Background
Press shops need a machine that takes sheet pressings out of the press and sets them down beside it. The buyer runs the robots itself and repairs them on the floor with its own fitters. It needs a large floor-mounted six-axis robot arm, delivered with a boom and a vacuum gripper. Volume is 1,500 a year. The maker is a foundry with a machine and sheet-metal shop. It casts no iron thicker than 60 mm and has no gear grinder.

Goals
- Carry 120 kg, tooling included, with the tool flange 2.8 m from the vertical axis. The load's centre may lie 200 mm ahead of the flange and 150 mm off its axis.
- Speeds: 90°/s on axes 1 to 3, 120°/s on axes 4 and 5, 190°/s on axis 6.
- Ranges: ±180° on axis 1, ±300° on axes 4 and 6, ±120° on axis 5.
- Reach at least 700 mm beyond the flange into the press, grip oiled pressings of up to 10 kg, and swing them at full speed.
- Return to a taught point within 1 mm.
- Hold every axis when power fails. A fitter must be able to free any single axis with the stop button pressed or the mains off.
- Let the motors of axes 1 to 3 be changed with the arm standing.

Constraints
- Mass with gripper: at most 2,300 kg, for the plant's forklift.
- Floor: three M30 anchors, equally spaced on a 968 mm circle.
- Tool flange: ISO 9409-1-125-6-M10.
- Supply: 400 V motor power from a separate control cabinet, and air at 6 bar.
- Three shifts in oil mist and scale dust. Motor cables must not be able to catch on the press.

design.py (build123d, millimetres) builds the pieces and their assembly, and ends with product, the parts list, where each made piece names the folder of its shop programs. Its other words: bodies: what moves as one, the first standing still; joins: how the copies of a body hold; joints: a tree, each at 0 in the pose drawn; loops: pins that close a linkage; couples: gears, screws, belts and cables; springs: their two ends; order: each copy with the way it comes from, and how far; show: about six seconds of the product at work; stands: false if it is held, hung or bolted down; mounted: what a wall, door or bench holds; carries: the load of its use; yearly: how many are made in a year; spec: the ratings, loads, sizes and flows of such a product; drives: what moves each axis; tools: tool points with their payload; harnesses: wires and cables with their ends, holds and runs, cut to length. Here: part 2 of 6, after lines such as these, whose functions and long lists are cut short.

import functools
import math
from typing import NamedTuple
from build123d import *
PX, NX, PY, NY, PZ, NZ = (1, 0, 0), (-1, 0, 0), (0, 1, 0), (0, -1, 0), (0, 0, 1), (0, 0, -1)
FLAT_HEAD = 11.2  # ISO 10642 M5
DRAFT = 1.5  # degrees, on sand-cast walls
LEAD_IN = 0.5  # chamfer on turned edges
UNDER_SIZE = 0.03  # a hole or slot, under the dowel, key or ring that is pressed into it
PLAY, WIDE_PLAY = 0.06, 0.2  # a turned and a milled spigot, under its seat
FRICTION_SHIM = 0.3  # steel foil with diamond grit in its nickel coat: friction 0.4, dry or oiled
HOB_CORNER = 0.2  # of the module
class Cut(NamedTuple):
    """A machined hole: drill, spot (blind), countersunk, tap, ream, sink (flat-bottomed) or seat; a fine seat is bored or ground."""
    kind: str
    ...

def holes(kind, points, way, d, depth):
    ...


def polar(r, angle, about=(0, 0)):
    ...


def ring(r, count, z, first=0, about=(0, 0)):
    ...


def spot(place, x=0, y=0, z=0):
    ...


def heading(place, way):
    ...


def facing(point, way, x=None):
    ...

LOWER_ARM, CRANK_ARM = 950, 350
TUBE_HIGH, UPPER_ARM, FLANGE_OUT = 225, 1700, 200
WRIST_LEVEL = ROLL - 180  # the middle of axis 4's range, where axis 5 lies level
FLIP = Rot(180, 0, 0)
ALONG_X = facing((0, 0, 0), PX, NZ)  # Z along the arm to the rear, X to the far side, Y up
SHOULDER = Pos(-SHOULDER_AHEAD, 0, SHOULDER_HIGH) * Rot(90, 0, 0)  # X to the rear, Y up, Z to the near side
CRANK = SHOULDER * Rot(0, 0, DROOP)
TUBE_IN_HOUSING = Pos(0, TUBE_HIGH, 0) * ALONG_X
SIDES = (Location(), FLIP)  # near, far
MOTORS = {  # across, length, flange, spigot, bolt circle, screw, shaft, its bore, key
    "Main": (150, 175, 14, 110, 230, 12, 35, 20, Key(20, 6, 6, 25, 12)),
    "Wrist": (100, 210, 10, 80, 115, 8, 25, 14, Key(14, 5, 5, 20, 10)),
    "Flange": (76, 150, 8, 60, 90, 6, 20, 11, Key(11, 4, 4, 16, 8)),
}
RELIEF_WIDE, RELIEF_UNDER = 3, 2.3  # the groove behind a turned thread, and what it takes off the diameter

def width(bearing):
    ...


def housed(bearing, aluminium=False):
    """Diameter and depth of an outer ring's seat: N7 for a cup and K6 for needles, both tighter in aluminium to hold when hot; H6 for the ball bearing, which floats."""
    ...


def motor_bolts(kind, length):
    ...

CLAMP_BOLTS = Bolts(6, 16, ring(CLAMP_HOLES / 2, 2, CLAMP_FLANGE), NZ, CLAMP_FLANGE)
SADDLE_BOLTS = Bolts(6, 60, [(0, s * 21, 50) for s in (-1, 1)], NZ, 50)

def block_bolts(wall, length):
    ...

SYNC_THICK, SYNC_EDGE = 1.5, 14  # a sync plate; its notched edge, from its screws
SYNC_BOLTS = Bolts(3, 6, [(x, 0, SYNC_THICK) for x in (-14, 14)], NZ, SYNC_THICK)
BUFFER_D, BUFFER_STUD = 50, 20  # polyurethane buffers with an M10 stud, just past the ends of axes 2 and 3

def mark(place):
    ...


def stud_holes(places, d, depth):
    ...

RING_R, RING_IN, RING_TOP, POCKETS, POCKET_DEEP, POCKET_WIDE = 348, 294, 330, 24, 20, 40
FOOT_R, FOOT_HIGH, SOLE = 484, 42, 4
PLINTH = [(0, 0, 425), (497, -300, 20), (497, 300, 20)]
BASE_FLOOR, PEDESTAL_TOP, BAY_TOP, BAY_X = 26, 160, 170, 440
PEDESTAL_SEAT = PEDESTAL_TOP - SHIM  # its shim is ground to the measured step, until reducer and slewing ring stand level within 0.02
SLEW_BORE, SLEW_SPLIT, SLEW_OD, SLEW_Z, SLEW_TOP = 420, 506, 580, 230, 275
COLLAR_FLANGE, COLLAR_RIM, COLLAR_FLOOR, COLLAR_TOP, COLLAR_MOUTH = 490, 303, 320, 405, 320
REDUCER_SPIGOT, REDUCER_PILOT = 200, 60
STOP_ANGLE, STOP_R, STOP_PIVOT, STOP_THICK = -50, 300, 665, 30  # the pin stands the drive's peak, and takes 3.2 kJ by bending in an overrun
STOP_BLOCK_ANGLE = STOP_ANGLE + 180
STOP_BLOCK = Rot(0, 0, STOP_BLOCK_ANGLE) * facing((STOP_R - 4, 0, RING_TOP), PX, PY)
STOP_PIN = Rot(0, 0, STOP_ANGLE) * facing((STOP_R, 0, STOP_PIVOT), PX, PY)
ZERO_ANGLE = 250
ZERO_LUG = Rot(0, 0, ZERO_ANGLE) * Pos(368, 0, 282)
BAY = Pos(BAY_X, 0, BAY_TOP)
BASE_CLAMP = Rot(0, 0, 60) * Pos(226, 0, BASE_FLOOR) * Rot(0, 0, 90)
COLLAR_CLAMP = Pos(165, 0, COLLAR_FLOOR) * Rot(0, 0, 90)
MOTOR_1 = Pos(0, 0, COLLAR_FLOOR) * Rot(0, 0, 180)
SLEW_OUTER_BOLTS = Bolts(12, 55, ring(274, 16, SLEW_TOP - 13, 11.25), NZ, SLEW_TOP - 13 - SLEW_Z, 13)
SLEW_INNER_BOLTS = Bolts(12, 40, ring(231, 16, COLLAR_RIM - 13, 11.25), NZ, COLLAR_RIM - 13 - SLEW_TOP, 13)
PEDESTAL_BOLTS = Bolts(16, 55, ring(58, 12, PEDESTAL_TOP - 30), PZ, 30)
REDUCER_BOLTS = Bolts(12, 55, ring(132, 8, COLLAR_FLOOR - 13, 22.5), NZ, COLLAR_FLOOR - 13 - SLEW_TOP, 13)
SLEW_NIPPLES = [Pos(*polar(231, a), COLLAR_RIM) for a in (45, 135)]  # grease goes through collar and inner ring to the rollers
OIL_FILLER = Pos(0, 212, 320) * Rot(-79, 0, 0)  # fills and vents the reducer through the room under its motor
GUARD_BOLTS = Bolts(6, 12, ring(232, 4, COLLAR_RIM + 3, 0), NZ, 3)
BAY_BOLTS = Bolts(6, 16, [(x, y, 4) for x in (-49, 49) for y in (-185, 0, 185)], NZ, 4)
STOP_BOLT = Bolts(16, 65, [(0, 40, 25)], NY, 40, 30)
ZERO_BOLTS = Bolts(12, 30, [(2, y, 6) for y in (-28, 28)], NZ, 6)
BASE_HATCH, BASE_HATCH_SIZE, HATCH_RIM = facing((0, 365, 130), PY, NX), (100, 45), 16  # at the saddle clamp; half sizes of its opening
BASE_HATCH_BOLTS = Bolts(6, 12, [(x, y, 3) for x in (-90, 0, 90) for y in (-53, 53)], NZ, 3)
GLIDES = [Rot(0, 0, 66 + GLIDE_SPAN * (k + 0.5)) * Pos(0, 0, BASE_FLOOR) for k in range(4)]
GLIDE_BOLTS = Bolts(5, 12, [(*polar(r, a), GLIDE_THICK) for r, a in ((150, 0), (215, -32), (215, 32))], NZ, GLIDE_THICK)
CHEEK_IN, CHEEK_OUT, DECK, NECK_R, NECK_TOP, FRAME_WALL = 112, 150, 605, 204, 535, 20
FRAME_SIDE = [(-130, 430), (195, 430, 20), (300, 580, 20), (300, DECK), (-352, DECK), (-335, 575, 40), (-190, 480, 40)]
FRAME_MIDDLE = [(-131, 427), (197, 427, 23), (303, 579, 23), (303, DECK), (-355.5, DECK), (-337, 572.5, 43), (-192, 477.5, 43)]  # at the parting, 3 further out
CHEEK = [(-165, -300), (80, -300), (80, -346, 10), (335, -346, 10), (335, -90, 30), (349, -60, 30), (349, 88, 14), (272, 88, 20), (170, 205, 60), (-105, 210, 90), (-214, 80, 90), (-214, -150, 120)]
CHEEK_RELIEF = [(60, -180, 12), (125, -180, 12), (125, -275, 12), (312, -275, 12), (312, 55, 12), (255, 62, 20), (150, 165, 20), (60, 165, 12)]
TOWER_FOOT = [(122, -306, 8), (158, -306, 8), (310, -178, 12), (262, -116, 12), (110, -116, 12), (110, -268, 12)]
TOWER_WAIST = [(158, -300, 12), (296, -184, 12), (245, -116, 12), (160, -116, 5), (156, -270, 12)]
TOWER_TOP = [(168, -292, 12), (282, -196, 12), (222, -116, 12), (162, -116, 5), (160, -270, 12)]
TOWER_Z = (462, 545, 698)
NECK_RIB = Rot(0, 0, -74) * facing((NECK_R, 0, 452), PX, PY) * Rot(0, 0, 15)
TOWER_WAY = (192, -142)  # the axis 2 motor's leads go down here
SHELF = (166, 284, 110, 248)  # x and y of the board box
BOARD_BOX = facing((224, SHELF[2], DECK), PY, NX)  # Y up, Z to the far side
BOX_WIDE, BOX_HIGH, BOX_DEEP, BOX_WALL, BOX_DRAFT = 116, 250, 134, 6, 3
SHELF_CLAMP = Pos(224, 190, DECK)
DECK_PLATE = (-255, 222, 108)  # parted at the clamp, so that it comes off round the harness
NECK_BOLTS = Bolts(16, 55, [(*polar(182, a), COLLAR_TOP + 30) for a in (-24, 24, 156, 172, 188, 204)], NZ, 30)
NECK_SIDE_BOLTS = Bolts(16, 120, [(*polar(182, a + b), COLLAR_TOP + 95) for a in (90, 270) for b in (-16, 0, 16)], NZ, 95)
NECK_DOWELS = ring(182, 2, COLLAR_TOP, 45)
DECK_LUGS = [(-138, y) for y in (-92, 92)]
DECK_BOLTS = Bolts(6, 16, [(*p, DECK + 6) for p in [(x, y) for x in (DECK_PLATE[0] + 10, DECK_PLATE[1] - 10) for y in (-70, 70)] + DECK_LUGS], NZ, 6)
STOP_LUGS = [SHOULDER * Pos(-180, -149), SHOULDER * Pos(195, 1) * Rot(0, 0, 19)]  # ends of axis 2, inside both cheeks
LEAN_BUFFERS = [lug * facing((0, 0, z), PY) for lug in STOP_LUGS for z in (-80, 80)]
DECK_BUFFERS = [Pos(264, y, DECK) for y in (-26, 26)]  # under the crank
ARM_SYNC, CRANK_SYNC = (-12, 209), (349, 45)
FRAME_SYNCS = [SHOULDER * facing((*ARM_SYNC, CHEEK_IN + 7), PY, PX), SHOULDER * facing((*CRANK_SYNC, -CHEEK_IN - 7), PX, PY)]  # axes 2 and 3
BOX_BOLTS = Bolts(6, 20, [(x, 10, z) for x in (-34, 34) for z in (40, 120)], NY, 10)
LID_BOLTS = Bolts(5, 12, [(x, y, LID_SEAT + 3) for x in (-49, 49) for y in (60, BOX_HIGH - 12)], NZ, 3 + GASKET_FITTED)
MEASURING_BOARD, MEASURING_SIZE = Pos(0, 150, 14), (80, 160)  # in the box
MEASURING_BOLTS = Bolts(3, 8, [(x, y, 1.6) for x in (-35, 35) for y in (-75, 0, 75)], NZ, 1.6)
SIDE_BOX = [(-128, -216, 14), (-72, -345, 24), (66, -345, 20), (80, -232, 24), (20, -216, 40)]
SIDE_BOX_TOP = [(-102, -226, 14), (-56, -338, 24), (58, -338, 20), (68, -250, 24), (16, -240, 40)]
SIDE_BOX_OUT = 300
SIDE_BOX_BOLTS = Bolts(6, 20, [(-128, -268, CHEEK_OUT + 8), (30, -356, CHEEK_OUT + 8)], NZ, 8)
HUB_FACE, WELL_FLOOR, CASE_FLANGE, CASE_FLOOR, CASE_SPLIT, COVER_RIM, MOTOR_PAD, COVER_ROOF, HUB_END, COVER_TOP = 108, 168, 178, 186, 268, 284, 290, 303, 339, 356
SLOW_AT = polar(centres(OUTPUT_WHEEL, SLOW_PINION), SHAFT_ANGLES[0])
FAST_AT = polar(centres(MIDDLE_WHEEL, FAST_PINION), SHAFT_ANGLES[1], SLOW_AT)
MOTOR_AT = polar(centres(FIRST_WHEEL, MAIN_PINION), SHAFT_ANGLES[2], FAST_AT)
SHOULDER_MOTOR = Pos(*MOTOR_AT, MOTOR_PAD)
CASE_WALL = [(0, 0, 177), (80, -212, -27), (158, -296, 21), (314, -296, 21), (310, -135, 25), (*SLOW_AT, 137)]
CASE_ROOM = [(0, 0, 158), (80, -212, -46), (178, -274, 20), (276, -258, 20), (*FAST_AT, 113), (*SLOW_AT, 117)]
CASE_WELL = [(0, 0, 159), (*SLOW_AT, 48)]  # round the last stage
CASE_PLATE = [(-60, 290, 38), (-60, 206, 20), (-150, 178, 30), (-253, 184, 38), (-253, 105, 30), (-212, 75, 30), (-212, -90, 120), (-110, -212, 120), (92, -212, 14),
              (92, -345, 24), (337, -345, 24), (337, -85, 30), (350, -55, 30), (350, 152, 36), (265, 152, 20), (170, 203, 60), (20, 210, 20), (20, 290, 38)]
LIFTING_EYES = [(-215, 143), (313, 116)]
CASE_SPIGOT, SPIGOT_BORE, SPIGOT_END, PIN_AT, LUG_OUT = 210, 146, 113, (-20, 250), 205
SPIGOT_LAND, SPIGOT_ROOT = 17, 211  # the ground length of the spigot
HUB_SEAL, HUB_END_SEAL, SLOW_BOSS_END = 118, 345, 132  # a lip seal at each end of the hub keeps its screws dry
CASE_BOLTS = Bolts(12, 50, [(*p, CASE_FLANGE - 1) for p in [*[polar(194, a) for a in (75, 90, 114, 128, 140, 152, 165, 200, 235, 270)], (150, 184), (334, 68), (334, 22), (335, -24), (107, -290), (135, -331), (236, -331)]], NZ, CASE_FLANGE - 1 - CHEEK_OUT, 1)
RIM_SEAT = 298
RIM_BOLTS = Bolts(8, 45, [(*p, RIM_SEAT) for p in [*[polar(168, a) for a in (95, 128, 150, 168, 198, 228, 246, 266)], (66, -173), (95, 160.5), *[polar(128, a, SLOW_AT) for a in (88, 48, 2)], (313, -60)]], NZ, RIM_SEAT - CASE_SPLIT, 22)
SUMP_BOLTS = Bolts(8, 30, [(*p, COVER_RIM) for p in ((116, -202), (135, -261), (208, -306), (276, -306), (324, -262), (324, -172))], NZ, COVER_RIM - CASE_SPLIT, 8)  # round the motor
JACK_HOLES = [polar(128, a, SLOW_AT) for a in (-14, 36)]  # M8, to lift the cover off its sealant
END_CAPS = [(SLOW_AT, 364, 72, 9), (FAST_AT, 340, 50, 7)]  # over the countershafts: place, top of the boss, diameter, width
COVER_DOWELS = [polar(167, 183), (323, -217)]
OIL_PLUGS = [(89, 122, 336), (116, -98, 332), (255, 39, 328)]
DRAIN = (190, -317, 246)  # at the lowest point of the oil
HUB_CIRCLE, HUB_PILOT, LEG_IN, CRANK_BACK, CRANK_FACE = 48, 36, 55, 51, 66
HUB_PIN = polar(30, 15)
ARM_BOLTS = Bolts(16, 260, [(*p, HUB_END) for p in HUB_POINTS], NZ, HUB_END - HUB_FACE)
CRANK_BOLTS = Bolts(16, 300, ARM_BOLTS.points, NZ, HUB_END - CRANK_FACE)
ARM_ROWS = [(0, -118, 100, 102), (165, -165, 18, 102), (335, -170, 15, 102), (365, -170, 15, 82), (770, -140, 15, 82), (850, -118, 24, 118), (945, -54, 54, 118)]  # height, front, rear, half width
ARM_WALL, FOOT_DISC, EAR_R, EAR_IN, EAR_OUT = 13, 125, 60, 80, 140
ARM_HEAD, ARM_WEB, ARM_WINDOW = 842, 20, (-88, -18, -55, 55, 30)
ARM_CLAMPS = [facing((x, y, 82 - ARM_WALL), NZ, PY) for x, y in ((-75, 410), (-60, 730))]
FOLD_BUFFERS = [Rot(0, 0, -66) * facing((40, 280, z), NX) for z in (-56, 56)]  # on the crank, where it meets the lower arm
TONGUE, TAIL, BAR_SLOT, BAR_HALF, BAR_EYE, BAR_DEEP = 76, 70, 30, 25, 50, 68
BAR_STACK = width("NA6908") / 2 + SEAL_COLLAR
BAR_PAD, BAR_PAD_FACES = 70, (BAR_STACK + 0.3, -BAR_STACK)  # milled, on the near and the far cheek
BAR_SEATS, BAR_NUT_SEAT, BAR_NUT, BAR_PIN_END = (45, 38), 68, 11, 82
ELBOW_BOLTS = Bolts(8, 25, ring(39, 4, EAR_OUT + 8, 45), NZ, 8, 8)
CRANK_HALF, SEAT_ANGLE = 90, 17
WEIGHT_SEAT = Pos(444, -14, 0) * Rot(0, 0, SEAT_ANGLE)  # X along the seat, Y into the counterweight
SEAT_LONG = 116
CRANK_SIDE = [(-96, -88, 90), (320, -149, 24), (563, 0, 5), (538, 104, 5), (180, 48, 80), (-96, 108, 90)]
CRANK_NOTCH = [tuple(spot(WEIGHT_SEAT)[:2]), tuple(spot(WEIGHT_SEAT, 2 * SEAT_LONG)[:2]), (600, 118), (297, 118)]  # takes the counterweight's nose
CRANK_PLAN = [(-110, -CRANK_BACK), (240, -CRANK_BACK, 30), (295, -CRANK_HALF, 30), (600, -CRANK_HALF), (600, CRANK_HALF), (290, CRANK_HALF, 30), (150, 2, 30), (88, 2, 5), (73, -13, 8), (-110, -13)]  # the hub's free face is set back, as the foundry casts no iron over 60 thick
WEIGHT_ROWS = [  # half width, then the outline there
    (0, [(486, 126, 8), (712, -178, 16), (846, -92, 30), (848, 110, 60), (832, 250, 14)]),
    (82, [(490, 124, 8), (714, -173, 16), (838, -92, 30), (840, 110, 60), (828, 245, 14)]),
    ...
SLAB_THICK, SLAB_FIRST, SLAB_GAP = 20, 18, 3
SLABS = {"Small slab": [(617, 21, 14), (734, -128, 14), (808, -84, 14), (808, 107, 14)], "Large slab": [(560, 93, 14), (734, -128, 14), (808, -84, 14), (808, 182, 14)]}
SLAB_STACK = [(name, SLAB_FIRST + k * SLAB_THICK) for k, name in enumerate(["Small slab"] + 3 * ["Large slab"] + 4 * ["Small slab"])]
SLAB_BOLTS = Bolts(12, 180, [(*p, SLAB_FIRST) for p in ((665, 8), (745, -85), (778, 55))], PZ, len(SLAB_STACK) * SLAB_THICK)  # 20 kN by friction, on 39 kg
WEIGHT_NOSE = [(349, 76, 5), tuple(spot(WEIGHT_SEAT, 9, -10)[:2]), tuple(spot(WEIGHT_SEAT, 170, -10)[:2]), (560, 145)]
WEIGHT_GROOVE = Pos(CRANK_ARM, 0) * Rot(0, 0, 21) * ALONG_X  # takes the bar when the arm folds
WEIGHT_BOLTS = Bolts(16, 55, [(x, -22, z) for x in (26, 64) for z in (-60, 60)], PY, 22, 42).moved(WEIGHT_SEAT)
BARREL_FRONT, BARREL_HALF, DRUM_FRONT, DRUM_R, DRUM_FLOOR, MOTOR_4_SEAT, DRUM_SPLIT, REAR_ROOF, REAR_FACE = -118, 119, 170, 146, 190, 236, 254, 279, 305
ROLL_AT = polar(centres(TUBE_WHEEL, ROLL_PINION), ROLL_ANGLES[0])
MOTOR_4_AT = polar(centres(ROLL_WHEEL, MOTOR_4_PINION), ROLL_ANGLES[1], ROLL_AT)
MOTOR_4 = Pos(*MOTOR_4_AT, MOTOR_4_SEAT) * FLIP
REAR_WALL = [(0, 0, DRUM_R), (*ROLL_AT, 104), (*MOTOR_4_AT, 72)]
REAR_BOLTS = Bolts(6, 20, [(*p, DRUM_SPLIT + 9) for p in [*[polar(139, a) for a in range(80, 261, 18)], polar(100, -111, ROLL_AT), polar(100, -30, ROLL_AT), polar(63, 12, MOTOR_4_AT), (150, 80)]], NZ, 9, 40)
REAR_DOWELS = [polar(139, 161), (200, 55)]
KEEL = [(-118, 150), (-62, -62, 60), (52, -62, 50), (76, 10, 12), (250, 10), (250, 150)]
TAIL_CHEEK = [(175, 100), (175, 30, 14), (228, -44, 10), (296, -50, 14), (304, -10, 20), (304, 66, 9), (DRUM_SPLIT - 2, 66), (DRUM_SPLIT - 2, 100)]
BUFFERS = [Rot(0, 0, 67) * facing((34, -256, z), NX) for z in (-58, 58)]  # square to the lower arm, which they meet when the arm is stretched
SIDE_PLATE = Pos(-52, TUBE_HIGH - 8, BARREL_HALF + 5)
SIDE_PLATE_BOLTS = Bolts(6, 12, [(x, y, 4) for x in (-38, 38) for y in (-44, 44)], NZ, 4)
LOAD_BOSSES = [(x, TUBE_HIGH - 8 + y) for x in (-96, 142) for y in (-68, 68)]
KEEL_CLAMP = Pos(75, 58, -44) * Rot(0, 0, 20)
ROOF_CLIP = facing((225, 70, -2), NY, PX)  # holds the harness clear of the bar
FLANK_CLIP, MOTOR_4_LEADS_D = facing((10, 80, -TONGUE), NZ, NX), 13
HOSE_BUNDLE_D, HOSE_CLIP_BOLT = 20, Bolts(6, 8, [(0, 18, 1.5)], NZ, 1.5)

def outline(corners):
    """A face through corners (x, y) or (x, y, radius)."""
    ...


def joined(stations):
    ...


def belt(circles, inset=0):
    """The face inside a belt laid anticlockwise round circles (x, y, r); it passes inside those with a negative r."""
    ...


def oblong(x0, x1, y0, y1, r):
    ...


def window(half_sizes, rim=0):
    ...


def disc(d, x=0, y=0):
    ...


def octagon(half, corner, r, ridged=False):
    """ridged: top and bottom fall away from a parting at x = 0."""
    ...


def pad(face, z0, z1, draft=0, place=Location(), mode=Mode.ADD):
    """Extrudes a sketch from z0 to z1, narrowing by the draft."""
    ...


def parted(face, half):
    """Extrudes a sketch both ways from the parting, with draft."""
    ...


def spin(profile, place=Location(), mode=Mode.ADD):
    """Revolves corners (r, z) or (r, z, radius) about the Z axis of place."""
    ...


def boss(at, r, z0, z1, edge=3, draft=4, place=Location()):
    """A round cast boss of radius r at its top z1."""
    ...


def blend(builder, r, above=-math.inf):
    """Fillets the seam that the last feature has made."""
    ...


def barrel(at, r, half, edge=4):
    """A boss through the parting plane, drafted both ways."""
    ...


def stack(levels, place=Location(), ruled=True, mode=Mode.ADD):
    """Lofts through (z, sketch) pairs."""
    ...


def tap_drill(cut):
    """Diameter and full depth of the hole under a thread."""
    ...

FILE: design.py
def machine(cuts):
    """Takes the holes out of the part that is being built."""
    tools = []
    for cut in cuts:
        r = cut.d / 2
        profile = [(0, 0), (r, 0), (r, cut.depth), (0, cut.depth)]
        if cut.kind in ("tap", "ream"):
            d, deep = tap_drill(cut) if cut.kind == "tap" else (round(cut.d) - 0.25, cut.depth + 1)
            profile[3:] = [(d / 2, cut.depth), (d / 2, deep), (0, deep + 0.3 * d)]
        elif cut.kind == "seat":
            profile[1:2] = [(r + LEAD_IN, 0), (r, LEAD_IN)]
        elif cut.kind == "spot":
            profile[3] = (0, cut.depth + 0.3 * cut.d)
        elif cut.kind == "countersunk":
            profile[1:2] = [(FLAT_HEAD / 2, 0), (r, FLAT_HEAD / 2 - r)]
        tools.append(facing(cut.at, cut.way) * Solid.revolve(Plane.XZ.location * outline(profile), 360, Axis.Z))
    if tools:
        add(tools, mode=Mode.SUBTRACT)


def stepped(start, steps, side):
    """The (r, z) line of a row of steps, with a lead-in on each edge; side is 1 outside and -1 in a bore."""
    line, z0 = [], start
    for k, (d, z1) in enumerate(steps):
        r = d / 2
        first = d and (k == 0 or side * (d - steps[k - 1][0]) >= 2 * LEAD_IN)
        last = d and (k == len(steps) - 1 or side * (d - steps[k + 1][0]) >= 2 * LEAD_IN)
        line += [(r - side * LEAD_IN, z0), (r, z0 + LEAD_IN)] if first else [(r, z0)]
        line += [(r, z1 - LEAD_IN), (r - side * LEAD_IN, z1)] if last else [(r, z1)]
        z0 = z1
    return line


def turn(shape):
    spin(stepped(shape.start, shape.outside, 1) + stepped(shape.start, shape.inside or [(0, shape.outside[-1][1])], -1)[::-1])


def tooth_gap(gear, z):
    """The gap that follows the involute tooth on +X."""
    pressure = math.radians(gear.pressure)
    base_r, root_r, over_r = gear.module * gear.teeth / 2 * math.cos(pressure), gear.tip / 2 - 2.25 * gear.module, gear.tip / 2 + 0.02 * gear.module
    thick, middle = math.pi / 2 + 2 * gear.shift * math.tan(pressure) - gear.thinned(z) / gear.module, 180 / gear.teeth

    def flank(r, side):
        slope = math.acos(min(base_r / r, 1))
        return Vector(*polar(r, middle + side * (middle - math.degrees(thick / gear.teeth + math.tan(pressure) - pressure - math.tan(slope) + slope))))

    def fillet(angle, side):
        """What the hob's rounded corner leaves where it touches at this angle."""
        corner, pitch_r, angle = HOB_CORNER * gear.module, gear.module * gear.teeth / 2, math.radians(angle)
        deep = pitch_r - root_r - corner
        rolled = ((math.pi - thick) * gear.module / 2 - corner / math.cos(pressure) - deep * (math.tan(pressure) + math.tan(angle))) / pitch_r
        return Vector(root_r + corner * (1 - math.cos(angle)), side * (deep * math.tan(angle) + corner * math.sin(angle))).rotate(Axis.Z, middle + side * math.degrees(rolled))

    pinion = base_r > root_r
    low = fillet(90 - gear.pressure, 1).length if pinion else root_r
    rising, falling = ([([fillet(angle, side) for angle in (0, 20, 40, 52, 60)] * pinion + [flank(low + f * (over_r - low), side) for f in (0, 0.15, 0.4, 0.7, 1)])[::-side]] for side in (-1, 1))
    return joined([*rising, [Vector(*polar(over_r + gear.module, middle))], *falling[::-1]])


def cut_teeth(gear):
    gap = stack([(z, tooth_gap(gear, z)) for z in (gear.z0, gear.z1)], mode=Mode.PRIVATE)
    with PolarLocations(0, gear.teeth):
        add(gap, mode=Mode.SUBTRACT)


def key_sketch(key, under=0):
    reach = (key.length - key.width) / 2
    return belt([(-reach, 0, key.width / 2), (reach, 0, key.width / 2)], under / 2)


def key_place(key):
    return facing((key.floor, 0, key.z), PX, PZ)


def keyway(key, z0, z1):
    pad(outline([(0, -key.width / 2), (key.roof, -key.width / 2), (key.roof, key.width / 2), (0, key.width / 2)]), z0, z1, mode=Mode.SUBTRACT)


def turned_piece(shape):
    """A turned piece with its teeth, keyways and holes."""
    with BuildPart() as piece:
        turn(shape)
        if shape.gear:
            cut_teeth(shape.gear)
        if shape.thread:
            (_, shoulder), (d, _) = shape.outside[-2:]
            pad(disc(d + 2) - disc(d - RELIEF_UNDER), shoulder, shoulder + RELIEF_WIDE, mode=Mode.SUBTRACT)
        if shape.groove:
            d, z, wide = shape.groove
            pad(disc(d), z, z + wide, mode=Mode.SUBTRACT)
        for key in shape.keys:
            if shape.inside:
                keyway(key, shape.start, shape.outside[-1][1])
            else:
                pad(key_sketch(key, UNDER_SIZE), 0, key.height, place=key_place(key), mode=Mode.SUBTRACT)
        machine(shape.cuts)
    return piece.part


def flat_piece(sketch, thickness, cuts=(), z=0):
    """A piece cut from sheet or plate."""
    with BuildPart() as piece:
        pad(sketch, z, z + thickness)
        machine(cuts)
    return piece.part


def cast_piece(skin, room, cuts):
    """A casting: its skin, less the cored room, less what is machined."""
    with BuildPart() as piece:
        add(skin)
        if room:
            add(room, mode=Mode.SUBTRACT)
        machine(cuts)
    return piece.part


def mirrored(part):
    with BuildPart() as piece:
        add(part.mirror(Plane.XY))
    return piece.part


def at_height(points, z):
    return [(*p[:2], z) for p in points]


def seat(at, way, d, depth):
    return holes("seat", [at], way, d, depth)


def fine_seat(at, way, d, depth):
    return [Cut("seat", tuple(at), tuple(way), d, depth, fine=True)]


def hub_pin_hole(face, pressed=False, side=Location()):
    """A hub's pin is pressed into the piece outside the friction shim, and slides into the piece inside it."""
    z, way, d = (face + FRICTION_SHIM, PZ, 12 - UNDER_SIZE) if pressed else (face, NZ, 12)
    return holes("ream", [spot(side, *HUB_PIN, z)], heading(side, way), d, 16)


# ================================================================ base and frame
FEET = ring(FOOT_R, 3, FOOT_HIGH, 60)  # for M30 floor bolts
BASE_CUTS = [*seat((0, 0, SLEW_Z + 10), NZ, SLEW_OD + WIDE_PLAY, 10), *seat((0, 0, PEDESTAL_SEAT), NZ, REDUCER_PILOT, 6),
             *holes("sink", at_height(FEET, FOOT_HIGH + 20), NZ, 66, 20), *holes("sink", FEET, NZ, 35, FOOT_HIGH - 8), *holes("sink", at_height(FEET, 0), PZ, 35, 10),
             *SLEW_OUTER_BOLTS.tapped(), *PEDESTAL_BOLTS.clear(), *BAY_BOLTS.moved(BAY).tapped(), *STOP_BOLT.moved(STOP_BLOCK).tapped(),
             *ZERO_BOLTS.moved(ZERO_LUG).tapped(), *SADDLE_BOLTS.moved(BASE_CLAMP).tapped(), *BASE_HATCH_BOLTS.moved(BASE_HATCH).tapped(),
             *[cut for place in GLIDES for cut in GLIDE_BOLTS.moved(place).tapped()], *stud_holes([Rot(0, 0, -65) * facing((RING_R + 3, 0, 259), PX)], 16, 16),
             *mark(Rot(0, 0, ZERO_ANGLE) * Pos(RING_IN + 8, 0, RING_TOP))]


@functools.cache
def base_skin():
    with BuildPart() as base:
        pad(belt(PLINTH), SOLE, 60, 4)
        fillet(base.edges().group_by(Axis.Z)[-1], 10)
        spin([(0, SOLE), (RING_R + 9, SOLE), (RING_R, RING_TOP, 4), (0, RING_TOP)])
        blend(base, 15, 2 * SOLE)
        bay = [(SOLE, 0), (BAY_TOP - 6, 6), (BAY_TOP, 11)]
        stack([(z, oblong(150, 511 - inset, inset - 270, 270 - inset, 30)) for z, inset in bay])
        blend(base, 8, 2 * SOLE)
        for x, y, _ in FEET:
            pad(belt([(x, y, 62), (x / 2, y / 2, 110)]), SOLE, FOOT_HIGH + 4, 4)
            pad(disc(110, x, y), SOLE, 0, 10)
        stack([(-250, oblong(-30, 27, -56, 56, 10)), (0, oblong(-30, 20, -48, 48, 10))], ZERO_LUG)
        pad(window(BASE_HATCH_SIZE, HATCH_RIM + 2), -40, 0, place=BASE_HATCH)
        pocket = outline([(-POCKET_WIDE / 2, -POCKET_DEEP, 3), (POCKET_WIDE / 2, -POCKET_DEEP, 3), (POCKET_WIDE / 2 + 2, 1), (-POCKET_WIDE / 2 - 2, 1)])
        extrude([Rot(0, 0, STOP_BLOCK_ANGLE + 360 * (k + 0.5) / POCKETS) * facing((RING_IN - 8, 0, RING_TOP), PX, PY) * pocket for k in range(POCKETS)], 75, mode=Mode.SUBTRACT)
        spin([(0, 0), (80, 0), (74, PEDESTAL_TOP - 30, 3), (0, PEDESTAL_TOP - 30)], mode=Mode.SUBTRACT)
    return base.part


@functools.cache
def base_room():
    """The cable room round the pedestal, and the connector bay."""
    with BuildPart() as room:
        spin([(0, PEDESTAL_SEAT), (96, PEDESTAL_SEAT), (102, BASE_FLOOR, 12), (332, BASE_FLOOR, 12), (329, SLEW_Z - 40, 12), (258, SLEW_Z - 36, 5), (258, SLEW_Z + 3),
              (SLEW_OD / 2 - 3, SLEW_Z + 3), (SLEW_OD / 2 - 3, SLEW_Z + 10), (326, SLEW_Z + 10, 8), (325, 285, 8), (RING_IN, 292, 4), (RING_IN, RING_TOP), (0, RING_TOP)])
        pad(oblong(200, 486, -240, 240, 20), BASE_FLOOR, BAY_TOP - 20)
        pad(oblong(-40, 40, -170, 170, 10), -25, 0, place=BAY)
        pad(window(BASE_HATCH_SIZE), -70, 0, place=BASE_HATCH)
    return room.part


def make_base():
    return cast_piece(base_skin(), base_room(), BASE_CUTS)


COLLAR_CUTS = [*seat((0, 0, COLLAR_FLOOR), NZ, MOTORS["Main"][3], COLLAR_FLOOR - SLEW_TOP), *seat((0, 0, SLEW_TOP), PZ, REDUCER_SPIGOT, 7),
               *holes("sink", [(0, 0, COLLAR_FLOOR + 3)], NZ, 296, 3), *holes("ream", NECK_DOWELS, NZ, 16 - UNDER_SIZE, 21),
               *SLEW_INNER_BOLTS.clear(), *REDUCER_BOLTS.clear(), *GUARD_BOLTS.tapped(), *NECK_BOLTS.tapped(), *NECK_SIDE_BOLTS.tapped(),
               *motor_bolts("Main", 30).moved(MOTOR_1).tapped(), *CLAMP_BOLTS.moved(COLLAR_CLAMP).tapped(),
               *holes("drill", [place.position for place in SLEW_NIPPLES], NZ, 5, COLLAR_RIM - SLEW_TOP + 1), *stud_holes(SLEW_NIPPLES, 6, 8),
               *stud_holes([OIL_FILLER * Pos(0, 0, 3)], 20, 17), *holes("drill", [OIL_FILLER.position], heading(OIL_FILLER, NZ), 14, 164)]


@functools.cache
def collar_skin():
    with BuildPart() as collar:
        spin([(0, SLEW_TOP), (COLLAR_FLANGE / 2, SLEW_TOP), (COLLAR_FLANGE / 2, COLLAR_RIM), (215, COLLAR_RIM, 3), (NECK_R, COLLAR_TOP),
              (COLLAR_MOUTH / 2, COLLAR_TOP), (COLLAR_MOUTH / 2 - 4, COLLAR_FLOOR + 3, 6), (0, COLLAR_FLOOR + 3)])
    return collar.part


@functools.cache
def collar_room():
    """The niche where the harness goes down beside the motor."""
    with BuildPart() as room:
        pad(oblong(-52, 52, -25, 30, 16), 0, COLLAR_TOP - COLLAR_FLOOR + 5, -DRAFT, COLLAR_CLAMP)
        pad(disc(38), SLEW_TOP - COLLAR_FLOOR - 5, 0, place=COLLAR_CLAMP)
    return room.part


def make_collar():
    return cast_piece(collar_skin(), collar_room(), COLLAR_CUTS)


def far(bolts):
    """The same screws on the far side."""
    return bolts._replace(points=[(x, y, -z) for x, y, z in bolts.points], way=(*bolts.way[:2], -bolts.way[2]))


FRAME_CUTS = [*[cut for side in SIDES for cut in seat(spot(SHOULDER * side, z=CHEEK_OUT), heading(SHOULDER * side, NZ), SPIGOT_ROOT + 1, CHEEK_OUT - SPIGOT_END - SPIGOT_LAND + 1)],
              *[cut for side in SIDES for cut in fine_seat(spot(SHOULDER * side, z=CHEEK_OUT), heading(SHOULDER * side, NZ), CASE_SPIGOT, CHEEK_OUT - CHEEK_IN + 1)],
              *[cut for bolts in (CASE_BOLTS, far(CASE_BOLTS)) for cut in bolts._replace(length=53).moved(SHOULDER).tapped()], *SIDE_BOX_BOLTS.moved(SHOULDER).tapped(),
              *NECK_BOLTS.clear(), *NECK_SIDE_BOLTS.clear(), *holes("ream", NECK_DOWELS, PZ, 16, 21), *DECK_BOLTS.tapped(), *BOX_BOLTS.moved(BOARD_BOX).tapped(), *CLAMP_BOLTS.moved(SHELF_CLAMP).tapped(),
              *holes("spot", [spot(STOP_PIN, z=36)], heading(STOP_PIN, NZ), 24, 6), *holes("ream", [spot(STOP_PIN, z=36)], heading(STOP_PIN, NZ), 16 - UNDER_SIZE, 72),
              *stud_holes(LEAN_BUFFERS + DECK_BUFFERS, 10, BUFFER_STUD + 3), *[cut for place in FRAME_SYNCS for cut in SYNC_BOLTS.moved(place).tapped()]]


def stop_tower():
    """Houses the stop pin."""
    with BuildPart() as tower:
        pad(outline(TOWER_FOOT), TOWER_Z[1], TOWER_Z[0], 1)
        fillet(tower.edges().group_by(Axis.Z)[0] + tower.edges().group_by(Axis.Z)[-1], 4)
        stack([(TOWER_Z[1] - 6, outline(TOWER_WAIST)), (TOWER_Z[2], outline(TOWER_TOP))])
        fillet(tower.edges().group_by(Axis.Z)[-1], 4)
    return tower.part


@functools.cache
def frame_skin():
    with BuildPart() as frame:
        stack([(y, outline(FRAME_SIDE if y else FRAME_MIDDLE)) for y in (4 - CHEEK_OUT, 0, CHEEK_OUT - 4)], Plane.XZ.location)
        fillet([e for e in frame.edges() if abs(e.center().Y) > 100 and e.center().Z < DECK - 1], 12)
        spin([(0, COLLAR_TOP), (NECK_R - 3, COLLAR_TOP), (NECK_R - 3, COLLAR_TOP + 5), (NECK_R + 2, COLLAR_TOP + 5, 2), (NECK_R + 10, NECK_TOP, 24), (0, NECK_TOP)])
        for side in (1, -1):
            pad(outline(CHEEK), side * CHEEK_IN, side * CHEEK_OUT, DRAFT, SHOULDER)
            pad(disc(106, *SLOW_AT), side * CHEEK_OUT, side * (SLOW_BOSS_END - 3), 2, SHOULDER, Mode.SUBTRACT)
            pad(outline(CHEEK_RELIEF) - disc(CASE_SPIGOT + 36), side * CHEEK_OUT, side * (CHEEK_OUT - 3), 10, SHOULDER, Mode.SUBTRACT)
            for lug in STOP_LUGS:
                stack([(side * z, oblong(-26, 26, -deep, 0, 4)) for z, deep in ((LEG_IN, 32), (CHEEK_IN, 60))], lug)
        for place in FRAME_SYNCS:
            pad(oblong(-24, 24, -8, 7, 3), -20, 0, place=place)
        pad(outline([(-140, -290), (-140, -316, 10), (-94, -348, 12), (86, -348, 6), (86, -290)]) + belt([(30, -356, 9), (21, -333, 16)]), CHEEK_OUT, CHEEK_IN, -DRAFT, SHOULDER)  # seat of the side box
        add(stop_tower())
        pad(belt([(0, -15, 8), (0, 15, 8)]), 0, 12, 24, NECK_RIB)
        stack([(500, oblong(SHELF[0], 235, 100, 190, 14)), (575, oblong(SHELF[0], SHELF[1] - 4, 100, SHELF[3], 14)), (DECK, oblong(SHELF[0], SHELF[1] - 1, 100, SHELF[3], 14))])
    return frame.part


@functools.cache
def frame_room():
    """Round the axis 1 motor, with the ways of the harness and the stop pin's pocket."""
    roof, half = DECK - FRAME_WALL, CHEEK_OUT - 4 - FRAME_WALL
    with BuildPart() as room:
        pad(outline([(-125, 452, 10), (186, 452, 10), (276, roof, 6), (-305, roof, 4), (-178, 500, 20)]), -half, half, place=Plane.XZ.location)
        pad(disc(COLLAR_MOUTH - 16), COLLAR_TOP, 470)
        pad(oblong(100, 188, -50, 50, 12), COLLAR_TOP, 470)
        pad(disc(394) & oblong(-200, 200, -95, 95, 5), COLLAR_TOP + NECK_BOLTS.grip, roof)
        for x, y, z in NECK_SIDE_BOLTS.points:
            pad(disc(30, x, y), z, NECK_TOP, -DRAFT)
        pad(oblong(DECK_PLATE[0] + 22, DECK_PLATE[1] - 22, -99, 99, 14) - [belt([(x, y, 10), (x, 1.2 * y, 16)]) for x, y in DECK_LUGS], roof - 10, DECK)  # the motor lifts out through it
        pad(disc(40, *TOWER_WAY), 560, TOWER_Z[2])
        pad(oblong(150, 214, -168, -100, 18), 520, TOWER_Z[1] - 14)
        pad(oblong(172, 214, -168, -100, 18), 520, roof)
        pad(outline([(126, -250, 8), (256, -140, 5), (170, -140, 10), (126, -178, 10)]), TOWER_Z[0] + 14, TOWER_Z[1] - 14)
        stack([(z, outline([(174, -208, 6), (x, y, 8), (x - 16, -131, 6), (174, -131, 6)])) for z, x, y in ((525, 248, -146), (675, 230, -160))])
        stack([(520, oblong(178, 222, 90, 178, 10)), (roof - 8, oblong(180, 262, 90, 228, 10)), (roof, oblong(180, 262, 90, 228, 10))])
        pad(disc(44), -FRAME_WALL - 5, 0, place=SHELF_CLAMP)
        pad(disc(36), 0, 80, place=facing((215, 185, 562), PY))
        pad(oblong(-45, 45, -335, -318, 8), 100, CHEEK_OUT, place=SHOULDER)
        pad(outline([(-72, -206), (72, -206), (24, 23, 10), (-24, 23, 10)]), -STOP_THICK / 2 - 1.5, STOP_THICK / 2 + 1.5, place=STOP_PIN)
        for side in (1, -1):
            pad(oblong(125, 300, -200, -75, 14), side * (CHEEK_IN - 1), side * (CHEEK_IN + 14), 20, SHOULDER)
    return room.part


def make_frame():
    return cast_piece(frame_skin(), frame_room(), FRAME_CUTS)


SIDE_BOX_CUTS = SIDE_BOX_BOLTS.clear()


def shrunk(corners, by):
    return outline([(x + by * math.copysign(1, -x), y + by * math.copysign(1, -280 - y), r - by / 2) for x, y, r in corners])


@functools.cache
def side_box_skin():
    with BuildPart() as box:
        stack([(CHEEK_OUT, outline(SIDE_BOX)), (SIDE_BOX_OUT - 50, shrunk(SIDE_BOX, 3)), (SIDE_BOX_OUT - 5, outline(SIDE_BOX_TOP)), (SIDE_BOX_OUT, shrunk(SIDE_BOX_TOP, 6))])
        for x, y, z in SIDE_BOX_BOLTS.points:
            pad(belt([(x, y, 8), (0.7 * x, 0.7 * y - 84, 14)]), CHEEK_OUT, z, 3)
    return box.part


@functools.cache
def side_box_room():
    with BuildPart() as room:
        stack([(CHEEK_OUT, shrunk(SIDE_BOX, 5)), (CHEEK_OUT + 10, shrunk(SIDE_BOX, 5)), (SIDE_BOX_OUT - 52, shrunk(SIDE_BOX, 8)), (SIDE_BOX_OUT - 8, shrunk(SIDE_BOX_TOP, 6))])
    return room.part


def make_side_box():
    return cast_piece(side_box_skin(), side_box_room(), SIDE_BOX_CUTS)


BOARD_BOX_CUTS = [*BOX_BOLTS.clear(), *LID_BOLTS.tapped(), *MEASURING_BOLTS.moved(MEASURING_BOARD).tapped()]


@functools.cache
def board_box_skin():
    with BuildPart() as box:
        stack([(z, outline(both_sides([(BOX_WIDE / 2 - inset, -BOX_WALL), (BOX_WIDE / 2 - inset, BOX_HIGH - inset, 14)]))) for z, inset in ((0, BOX_DRAFT), (BOX_DEEP, 0))])
        fillet([e for e in box.edges().group_by(Axis.Z)[0] if e.center().Y > 1], 6)
        split(bisect_by=Plane.ZX)
    return box.part


@functools.cache
def board_box_room():
    half = BOX_WIDE / 2 - BOX_WALL
    with BuildPart() as room:
        stack([(z, oblong(inset - half, half - inset, 10, BOX_HIGH - BOX_WALL - inset, 8)) for z, inset in ((BOX_WALL, BOX_DRAFT), (BOX_DEEP, 0))])
        pad(oblong(-50, 50, -26, 26, 10), 0, 12, place=BOARD_BOX.inverse() * SHELF_CLAMP)
        for x, y, _ in LID_BOLTS.points:
            pad(belt([(x, y, 7), (x * 1.2, y + 4, 12)]), BOX_DEEP, 0, -1, mode=Mode.SUBTRACT)
        for x, y, z in MEASURING_BOLTS.moved(MEASURING_BOARD).on(1.6):
            pad(disc(9, x, y), BOX_WALL, z, 5, mode=Mode.SUBTRACT)
    return room.part


def make_board_box():
    return cast_piece(board_box_skin(), board_box_room(), BOARD_BOX_CUTS)


# ================================================================ shoulder gear cases
def countershaft_seat(at, z, way, bearing, relief, aluminium=False):
    """A cup's seat, with room behind it for the shaft's end."""
    return fine_seat((*at, z), way, *housed(bearing, aluminium)) + seat((*at, z), way, relief, width(bearing) + 2)


GEAR_CASE_CUTS = [*fine_seat((0, 0, WELL_FLOOR), NZ, *housed("32926")), *seat((0, 0, WELL_FLOOR - width("32926")), NZ, 160, WELL_FLOOR - width("32926") - HUB_SEAL),
                  *countershaft_seat(SLOW_AT, WELL_FLOOR, NZ, "33108", 62), *countershaft_seat(FAST_AT, CASE_FLOOR, NZ, "33005", 39),
                  *fine_seat((*PIN_AT, LUG_OUT), NZ, 45, LUG_OUT - CHEEK_OUT + 1), *holes("sink", at_height(LIFTING_EYES, CASE_FLANGE), NZ, 38, 32),
                  *CASE_BOLTS.clear(), *RIM_BOLTS.tapped(), *SUMP_BOLTS.tapped(), *holes("tap", [DRAIN], PY, 20, 31), *holes("ream", at_height(COVER_DOWELS, CASE_SPLIT), NZ, 8 - UNDER_SIZE, 12)]


@functools.cache
def gear_case_skin():
    with BuildPart() as case:
        pad(outline(CASE_PLATE), CHEEK_OUT, CASE_FLANGE, DRAFT)
        stack([(CASE_FLANGE - 1, belt(CASE_WALL, -1)), (CASE_SPLIT, belt(CASE_WALL, 1))])
        boss(PIN_AT, 35, CASE_FLANGE - 1, LUG_OUT)
        for x, y, _ in RIM_BOLTS.points:
            pad(disc(28, x, y), CASE_FLANGE - 1, CASE_SPLIT, 1.2)
        pad(oblong(-18, 32, 165, 182, 4), CASE_FLANGE - 1, CASE_SPLIT - 16, 1.2)
        spin([(0, CHEEK_OUT), (47, CHEEK_OUT), (47, CHEEK_OUT - 3), (46, SLOW_BOSS_END, 3), (0, SLOW_BOSS_END)], Pos(*SLOW_AT))
        pad(disc(SPIGOT_ROOT), SPIGOT_END + SPIGOT_LAND, CHEEK_OUT)
        pad(disc(CASE_SPIGOT - PLAY / 2), SPIGOT_END, SPIGOT_END + SPIGOT_LAND)
        pad(disc(SPIGOT_BORE), SPIGOT_END, CASE_FLOOR, mode=Mode.SUBTRACT)
        stack([(CASE_FLOOR, belt(CASE_ROOM, 2)), (CASE_SPLIT, belt(CASE_ROOM))], mode=Mode.SUBTRACT)
        stack([(WELL_FLOOR, belt(CASE_WELL, 2)), (CASE_SPLIT, belt(CASE_WELL))], mode=Mode.SUBTRACT)
    return case.part


@functools.cache
def make_near_gear_case():
    return cast_piece(gear_case_skin(), None, GEAR_CASE_CUTS)


def make_far_gear_case():
    return mirrored(make_near_gear_case())


GEAR_COVER_CUTS = [*fine_seat((0, 0, COVER_ROOF), PZ, *housed("32924")), *fine_seat((0, 0, COVER_TOP), NZ, 150, COVER_TOP - COVER_ROOF - width("32924") + 1),
                   *[cut for (at, top, d, wide), bearing, bore in zip(END_CAPS, ("32007", "33005"), (52, 39))
                     for cut in seat((*at, top), NZ, d, wide) + fine_seat((*at, COVER_ROOF), PZ, *housed(bearing)) + seat((*at, COVER_ROOF), PZ, bore, top - wide + 1 - COVER_ROOF)],
                   *fine_seat((*MOTOR_AT, CASE_SPLIT), PZ, MOTORS["Main"][3], MOTOR_PAD - CASE_SPLIT + 1), *RIM_BOLTS.clear(), *SUMP_BOLTS.clear(),
                   *holes("sink", at_height(JACK_HOLES, COVER_RIM + 30), NZ, 12, 30), *holes("tap", at_height(JACK_HOLES, COVER_RIM), NZ, 8, COVER_RIM - CASE_SPLIT + 3),
                   *motor_bolts("Main", 30).moved(SHOULDER_MOTOR).tapped(), *holes("ream", at_height(COVER_DOWELS, CASE_SPLIT), PZ, 8, 9),
                   *holes("sink", OIL_PLUGS, NZ, 27, 6), *holes("tap", [(x, y, z - 6) for x, y, z in OIL_PLUGS], NZ, 20, 44)]


@functools.cache
def gear_cover_skin():
    slow_top, fast_top = (top for _, top, *_ in END_CAPS)
    with BuildPart() as rim:
        pad(belt(CASE_WALL, 1), CASE_SPLIT, COVER_RIM + 2, 3)
        fillet(rim.edges().group_by(Axis.Z)[-1], 3)
    with BuildPart() as cover:
        spin([(0, COVER_RIM), (166, COVER_RIM), (156, 314, 30), (92, COVER_TOP, 8), (0, COVER_TOP)])
        spin([(0, COVER_RIM), (128, COVER_RIM), (125, 312, 14), (54, 330, 8), (43, slow_top, 6), (0, slow_top)], Pos(*SLOW_AT))
        blend(cover, 8, COVER_RIM)
        boss(FAST_AT, 35, COVER_RIM, fast_top, 5)
        blend(cover, 8, COVER_RIM)
        for x, y, z in OIL_PLUGS:
            boss((x, y), 20, COVER_RIM, z)
            blend(cover, 6, COVER_RIM)
        boss((181, 112), 9, COVER_ROOF, 331, 6, 12)
        add(rim.part)
        for x, y, _ in RIM_BOLTS.points:
            boss((x, y), 11, CASE_SPLIT, RIM_SEAT + 2, 2, 2)
        for at in ((297, -99), (296, -80)):
            boss(at, 7, COVER_RIM, MOTOR_PAD + 2, 2)
        pad(motor_flange("Main", 0), COVER_RIM, MOTOR_PAD, 5, Pos(*MOTOR_AT))
        pad(motor_flange("Main", -3), MOTOR_PAD, COVER_TOP, -1.2, Pos(*MOTOR_AT), Mode.SUBTRACT)
    return cover.part


@functools.cache
def gear_cover_room():
    with BuildPart() as room:
        spin([(0, CASE_SPLIT), (154, CASE_SPLIT), (146, COVER_ROOF, 14), (0, COVER_ROOF)])
        spin([(0, CASE_SPLIT), (116, CASE_SPLIT), (114.5, COVER_ROOF, 3), (0, COVER_ROOF)], Pos(*SLOW_AT))
        spin([(0, CASE_SPLIT), (30, CASE_SPLIT), (28, COVER_ROOF), (0, COVER_ROOF)], Pos(*FAST_AT))
    return room.part

@functools.cache
def make_near_gear_cover():
    return cast_piece(gear_cover_skin(), gear_cover_room(), GEAR_COVER_CUTS)


def make_far_gear_cover():
    return mirrored(make_near_gear_cover())


# ================================================================ lower arm, crank, bar, counterweight
UP_THE_ARM = facing((0, 0, 0), PY, PX)


def arm_section(front, rear, half, r):
    crown = half * math.tan(math.radians(2))
    return outline([(front, 0), (front + crown, -half, r), (rear - crown, -half, r), (rear, 0), (rear - crown, half, r), (front + crown, half, r)])


LOWER_ARM_CUTS = [*fine_seat((0, 0, HUB_FACE), NZ, HUB_PILOT, 6), *ARM_BOLTS.tapped(), *hub_pin_hole(HUB_FACE), *mark(Pos(*ARM_SYNC, ARM_ROWS[1][3]) * Pos(0, SYNC_THICK)),
                  *fine_seat((0, 0, -HUB_FACE), PZ, housed("61926")[0], 40), *seat((0, 0, -HUB_FACE), PZ, 166, HUB_FACE - LEG_IN + 1),
                  *[cut for side in SIDES for cut in ELBOW_BOLTS.moved(Pos(0, LOWER_ARM) * side).tapped()],
                  *[cut for s in (1, -1) for cut in fine_seat((0, LOWER_ARM, s * EAR_OUT), (0, 0, -s), 60, EAR_OUT - EAR_IN + 1)],
                  *[cut for place in ARM_CLAMPS for cut in block_bolts(ARM_WALL, 25).moved(place).clear()]]


@functools.cache
def lower_arm_skin():
    with BuildPart() as arm:
        stack([(y, arm_section(front, rear, half, 16)) for y, front, rear, half in ARM_ROWS], UP_THE_ARM)
        barrel((0, 0), FOOT_DISC, HUB_FACE)
        blend(arm, 5)
        barrel((0, LOWER_ARM), EAR_R - 2, EAR_OUT, 6)
    return arm.part


@functools.cache
def lower_arm_room():
    with BuildPart() as room:
        rows = [(150, -150, 12, LEG_IN + ARM_WALL - 4), (250, -166, 16, 82), *ARM_ROWS[3:5], (ARM_HEAD - ARM_WEB, -126, 18, 82)]
        stack([(y, arm_section(front + ARM_WALL, rear - ARM_WALL, half - ARM_WALL, 8)) for y, front, rear, half in rows], UP_THE_ARM)
        fillet(room.faces().sort_by(Axis.Y)[-1].edges(), 6)
        pad(outline([(-LEG_IN, -150), (LEG_IN, -150), (LEG_IN, 215, 45), (-LEG_IN, 215, 45)]), -200, 150, place=ALONG_X)
        pad(outline([(-EAR_IN, ARM_HEAD, 20), (EAR_IN, ARM_HEAD, 20), (EAR_IN, LOWER_ARM + 85), (-EAR_IN, LOWER_ARM + 85)]), -150, 90, place=ALONG_X)
        pad(oblong(*ARM_WINDOW), ARM_HEAD - ARM_WEB - 1, ARM_HEAD + 1, place=UP_THE_ARM)
        blend(room, 4)
    return room.part


def make_lower_arm():
    return cast_piece(lower_arm_skin(), lower_arm_room(), LOWER_ARM_CUTS)


def bar_pin_cuts(half):
    """The holes for a pin of the parallel bar, in a fork that is 2 x half wide."""
    return [*seat((CRANK_ARM, 0, half), NZ, 52, half - TAIL + 9), *seat((CRANK_ARM, 0, -half), PZ, 66, half - BAR_NUT_SEAT),
            *[cut for s, d in zip((1, -1), BAR_SEATS) for cut in fine_seat((CRANK_ARM, 0, s * half), (0, 0, -s), d, half - BAR_STACK + 4)]]


def bar_pads():
    """Leaves the pads standing in the room that is being built."""
    for z in BAR_PAD_FACES:
        pad(disc(BAR_PAD, CRANK_ARM), math.copysign(BAR_SLOT + 1, z), z, mode=Mode.SUBTRACT)


CRANK_CUTS = [*fine_seat((0, 0, -CRANK_FACE), PZ, HUB_PILOT, 6), *far(CRANK_BOLTS).tapped(), *hub_pin_hole(CRANK_FACE, side=FLIP), *bar_pin_cuts(CRANK_HALF), *WEIGHT_BOLTS.clear(),
              *stud_holes(FOLD_BUFFERS, 10, BUFFER_STUD + 3), *mark(Pos(7, 0) * facing((*CRANK_SYNC, -CRANK_HALF), NZ))]


@functools.cache
def crank_skin():
    with BuildPart() as crank:
        parted(outline(CRANK_SIDE), CRANK_HALF + 1)
        pad(outline(CRANK_NOTCH), -2 * CRANK_HALF, 2 * CRANK_HALF, mode=Mode.SUBTRACT)
        pad(outline(CRANK_PLAN), -200, 200, place=Plane.XZ.location, mode=Mode.INTERSECT)
        boss((0, 0), 68, -CRANK_BACK, -CRANK_FACE, 1)
        for place in FOLD_BUFFERS:
            boss((0, 0), BUFFER_D / 2 + 1, -90, 0, 1, 1, place)
    return crank.part


@functools.cache
def crank_room():
    """The pocket in which the bar's lower eye swings; it clears the bar until the elbow's buffers are flat."""
    folded = Pos(CRANK_ARM, 0) * Rot(0, 0, -18)
    with BuildPart() as room:
        pad(outline([(130, 100), (130, -94), (314, -120, 30), (570, 36), (570, 100)]), -BAR_SLOT - 1, BAR_SLOT + 1)
        pad(outline([(158, -BAR_SLOT, 4), (158, -16, 4), (250, BAR_SLOT, 30), (580, BAR_SLOT), (580, -BAR_SLOT)]), -200, 200, place=Plane.XZ.location, mode=Mode.INTERSECT)
        pad(outline([(0, -BAR_EYE - 2), (0, 100), (-400, 100), (-400, -BAR_DEEP / 2 - 2), (-130, -BAR_DEEP / 2 - 2)]), -BAR_SLOT, BAR_SLOT, place=folded)
        pad(outline([(-146, -BAR_DEEP / 2 - 2), (-146, 100), (-380, 100), (-380, -BAR_DEEP / 2 - 2)]), BAR_SLOT, CRANK_HALF, place=folded)
        bar_pads()
    return room.part


def make_crank():
    return cast_piece(crank_skin(), crank_room(), CRANK_CUTS)


COUNTERWEIGHT_CUTS = [cut for cut in WEIGHT_BOLTS.tapped() if cut.at[2] > 0] + SLAB_BOLTS.tapped()


@functools.cache
def counterweight_skin():
    with BuildPart() as nose:
        pad(outline(WEIGHT_NOSE), 0, CRANK_HALF, DRAFT)
        pad(oblong(-20, 200, -40, 0, 1), 0, CRANK_HALF, place=WEIGHT_SEAT, mode=Mode.SUBTRACT)
    with BuildPart() as weight:
        stack([(z, outline(row)) for z, row in WEIGHT_ROWS])
        fillet(weight.edges().group_by(Axis.Z)[-1], 10)
        add(nose.part)
    return weight.part


@functools.cache
def counterweight_room():
    """The groove for the bar, and the stepped pocket with the three pads on which the slabs lie."""
    with BuildPart() as room:
        pad(oblong(-BAR_SLOT, BAR_SLOT, -46, 140, 8), -40, 580, place=WEIGHT_GROOVE)
        pad(oblong(-20, SEAT_LONG + 4, -20, 40, 4), 0, BAR_SLOT, place=WEIGHT_SEAT)
        for name, z in dict(SLAB_STACK).items():
            floor = z + SLAB_THICK + SLAB_GAP
            gap = SLAB_GAP * (1 if name == "Small slab" else 2.5)
            pad(Face(outline(SLABS[name]).outer_wire().offset_2d(gap)), floor, 0, -1)
        for x, y, z in SLAB_BOLTS.on(SLAB_BOLTS.grip):
            pad(disc(36, x, y), z + SLAB_GAP, z, 30, mode=Mode.SUBTRACT)
    return room.part


def make_counterweight():
    return cast_piece(counterweight_skin(), counterweight_room(), COUNTERWEIGHT_CUTS)


def make_far_counterweight():
    return mirrored(make_counterweight())


def slab_places(name):
    """From the floor of the near half toward the middle, then the same in the far half."""
    return [CRANK * Pos(0, 0, z if near else -z - SLAB_THICK) for near in (True, False) for slab, z in SLAB_STACK[::-1] if slab == name]


PARALLEL_BAR_CUTS = [cut for y in (0, LOWER_ARM) for cut in fine_seat((0, y, BAR_HALF), NZ, housed("NA6908")[0], 2 * BAR_HALF + 1)]


@functools.cache
def parallel_bar_skin():
    edge = BAR_DEEP / 2
    shank = [(BAR_EYE - 3, 0), (edge, 120, 200), (edge, LOWER_ARM - 120, 200), (BAR_EYE - 3, LOWER_ARM)]
    with BuildPart() as bar:
        pad(outline(shank + [(-x, *rest) for x, *rest in shank[::-1]]), 0, BAR_HALF - 2, 3)
        fillet([e for e in bar.edges().group_by(Axis.Z)[-1] if abs(e.center().X) > 1], 4)
        pad(belt([(0, 105, 15), (0, LOWER_ARM - 105, 15)]), BAR_HALF - 2, 8, 15, mode=Mode.SUBTRACT)
        mirror(about=Plane.XY)
        for y in (0, LOWER_ARM):
            barrel((0, y), BAR_EYE, BAR_HALF, 2)
    return bar.part


def make_parallel_bar():
    return cast_piece(parallel_bar_skin(), None, PARALLEL_BAR_CUTS)


# ================================================================ upper arm
def in_housing(cuts):
    return [cut._replace(at=tuple(spot(TUBE_IN_HOUSING, *cut.at)), way=heading(TUBE_IN_HOUSING, cut.way)) for cut in cuts]


FRONT_BEARING_END = BARREL_FRONT + 17 + width("32932")
ELBOW_HOUSING_CUTS = [
    *in_housing([*fine_seat((0, 0, BARREL_FRONT), PZ, housed("32932")[0], FRONT_BEARING_END - BARREL_FRONT), *fine_seat((0, 0, DRUM_FLOOR), NZ, *housed("32926")),
                 *countershaft_seat(ROLL_AT, DRUM_FLOOR, NZ, "32004", 34), *fine_seat((*MOTOR_4_AT, DRUM_SPLIT), NZ, MOTORS["Wrist"][3], DRUM_SPLIT - MOTOR_4_SEAT + 1),
                 *mark(Rot(0, 0, 180 + WRIST_LEVEL) * facing((BARREL_HALF, 0, BARREL_FRONT + 6), PX)),
                 *REAR_BOLTS.tapped(), *holes("ream", at_height(REAR_DOWELS, DRUM_SPLIT), NZ, 6 - UNDER_SIZE, 10), *motor_bolts("Wrist", 25).moved(MOTOR_4).tapped()]),
    *[cut for s in (1, -1) for cut in countershaft_seat((0, 0), s * TONGUE, (0, 0, -s), "33010", 68)],
    *bar_pin_cuts(TAIL), *SIDE_PLATE_BOLTS.moved(SIDE_PLATE).tapped(), *holes("tap", at_height(LOAD_BOSSES, BARREL_HALF + 4), NZ, 10, 14),
    *holes("tap", [(118, 28, TONGUE), (282, 28, 85)], NZ, 8, 12), *holes("spot", [(270, 12, 85)], NZ, 5, 4), *stud_holes(BUFFERS, 8, 23),
    *block_bolts(TONGUE - 44, 45).moved(KEEL_CLAMP).clear(), *[cut for place in (ROOF_CLIP, FLANK_CLIP) for cut in HOSE_CLIP_BOLT.moved(place).tapped()]]


@functools.cache
def elbow_housing_skin():
    with BuildPart() as keel:
        parted(outline(TAIL_CHEEK), 85)
        fillet([e for e in keel.edges() if abs(e.center().Z) > 84 and e.center().Y < 90 and e.bounding_box().min.Y < 62], 5)
        parted(outline(KEEL), TONGUE)
        parted(belt([(290, 4, 50), (CRANK_ARM, 0, 56)]), TAIL)
    with BuildPart() as housing:
        stack([(BARREL_FRONT, octagon(BARREL_HALF - 3, 66, 40, ridged=True)), *[(z, octagon(BARREL_HALF, 60, 22, ridged=True)) for z in (BARREL_FRONT + 14, DRUM_FRONT + 12)]], TUBE_IN_HOUSING)
        spin([(0, DRUM_FRONT - 14), (118, DRUM_FRONT - 14), (DRUM_R - 1, DRUM_FRONT + 8, 20), (DRUM_R + 1, DRUM_SPLIT), (0, DRUM_SPLIT)], TUBE_IN_HOUSING)
        blend(housing, 12)
        boss((208, TUBE_HIGH - 8), 41, 100, 160, draft=2)
        blend(housing, 4)
        spin([(0, 50), (BARREL_HALF - 0.5, 50), (BARREL_HALF + 8, DRUM_FRONT), (0, DRUM_FRONT)], TUBE_IN_HOUSING)  # the barrel swells toward its bearings
        spin([(0, -100), (BARREL_HALF - 0.5, -100), (BARREL_HALF + 3.5, -70), (BARREL_HALF - 0.5, 40), (0, 40)], TUBE_IN_HOUSING)
        add(keel.part)
        pad(belt(REAR_WALL), MOTOR_4_SEAT, DRUM_SPLIT, place=TUBE_IN_HOUSING)
        boss(ROLL_AT, 31, MOTOR_4_SEAT, DRUM_FRONT - 6, draft=DRAFT, place=TUBE_IN_HOUSING)
        for at in LOAD_BOSSES:
            boss(at, 14, 80, BARREL_HALF + 4, 2)
        pad(oblong(-47, 47, -53, 53, 9), 0, -20, -DRAFT, SIDE_PLATE)
        pad(oblong(-50, 50, 50, 80, 9), -3, -50, -DRAFT, SIDE_PLATE)
        boss((86, 92), 14, TONGUE - 1, TONGUE + 5, 2)
        for place in BUFFERS:
            pad(disc(36), -36, 0, place=place)
    return housing.part
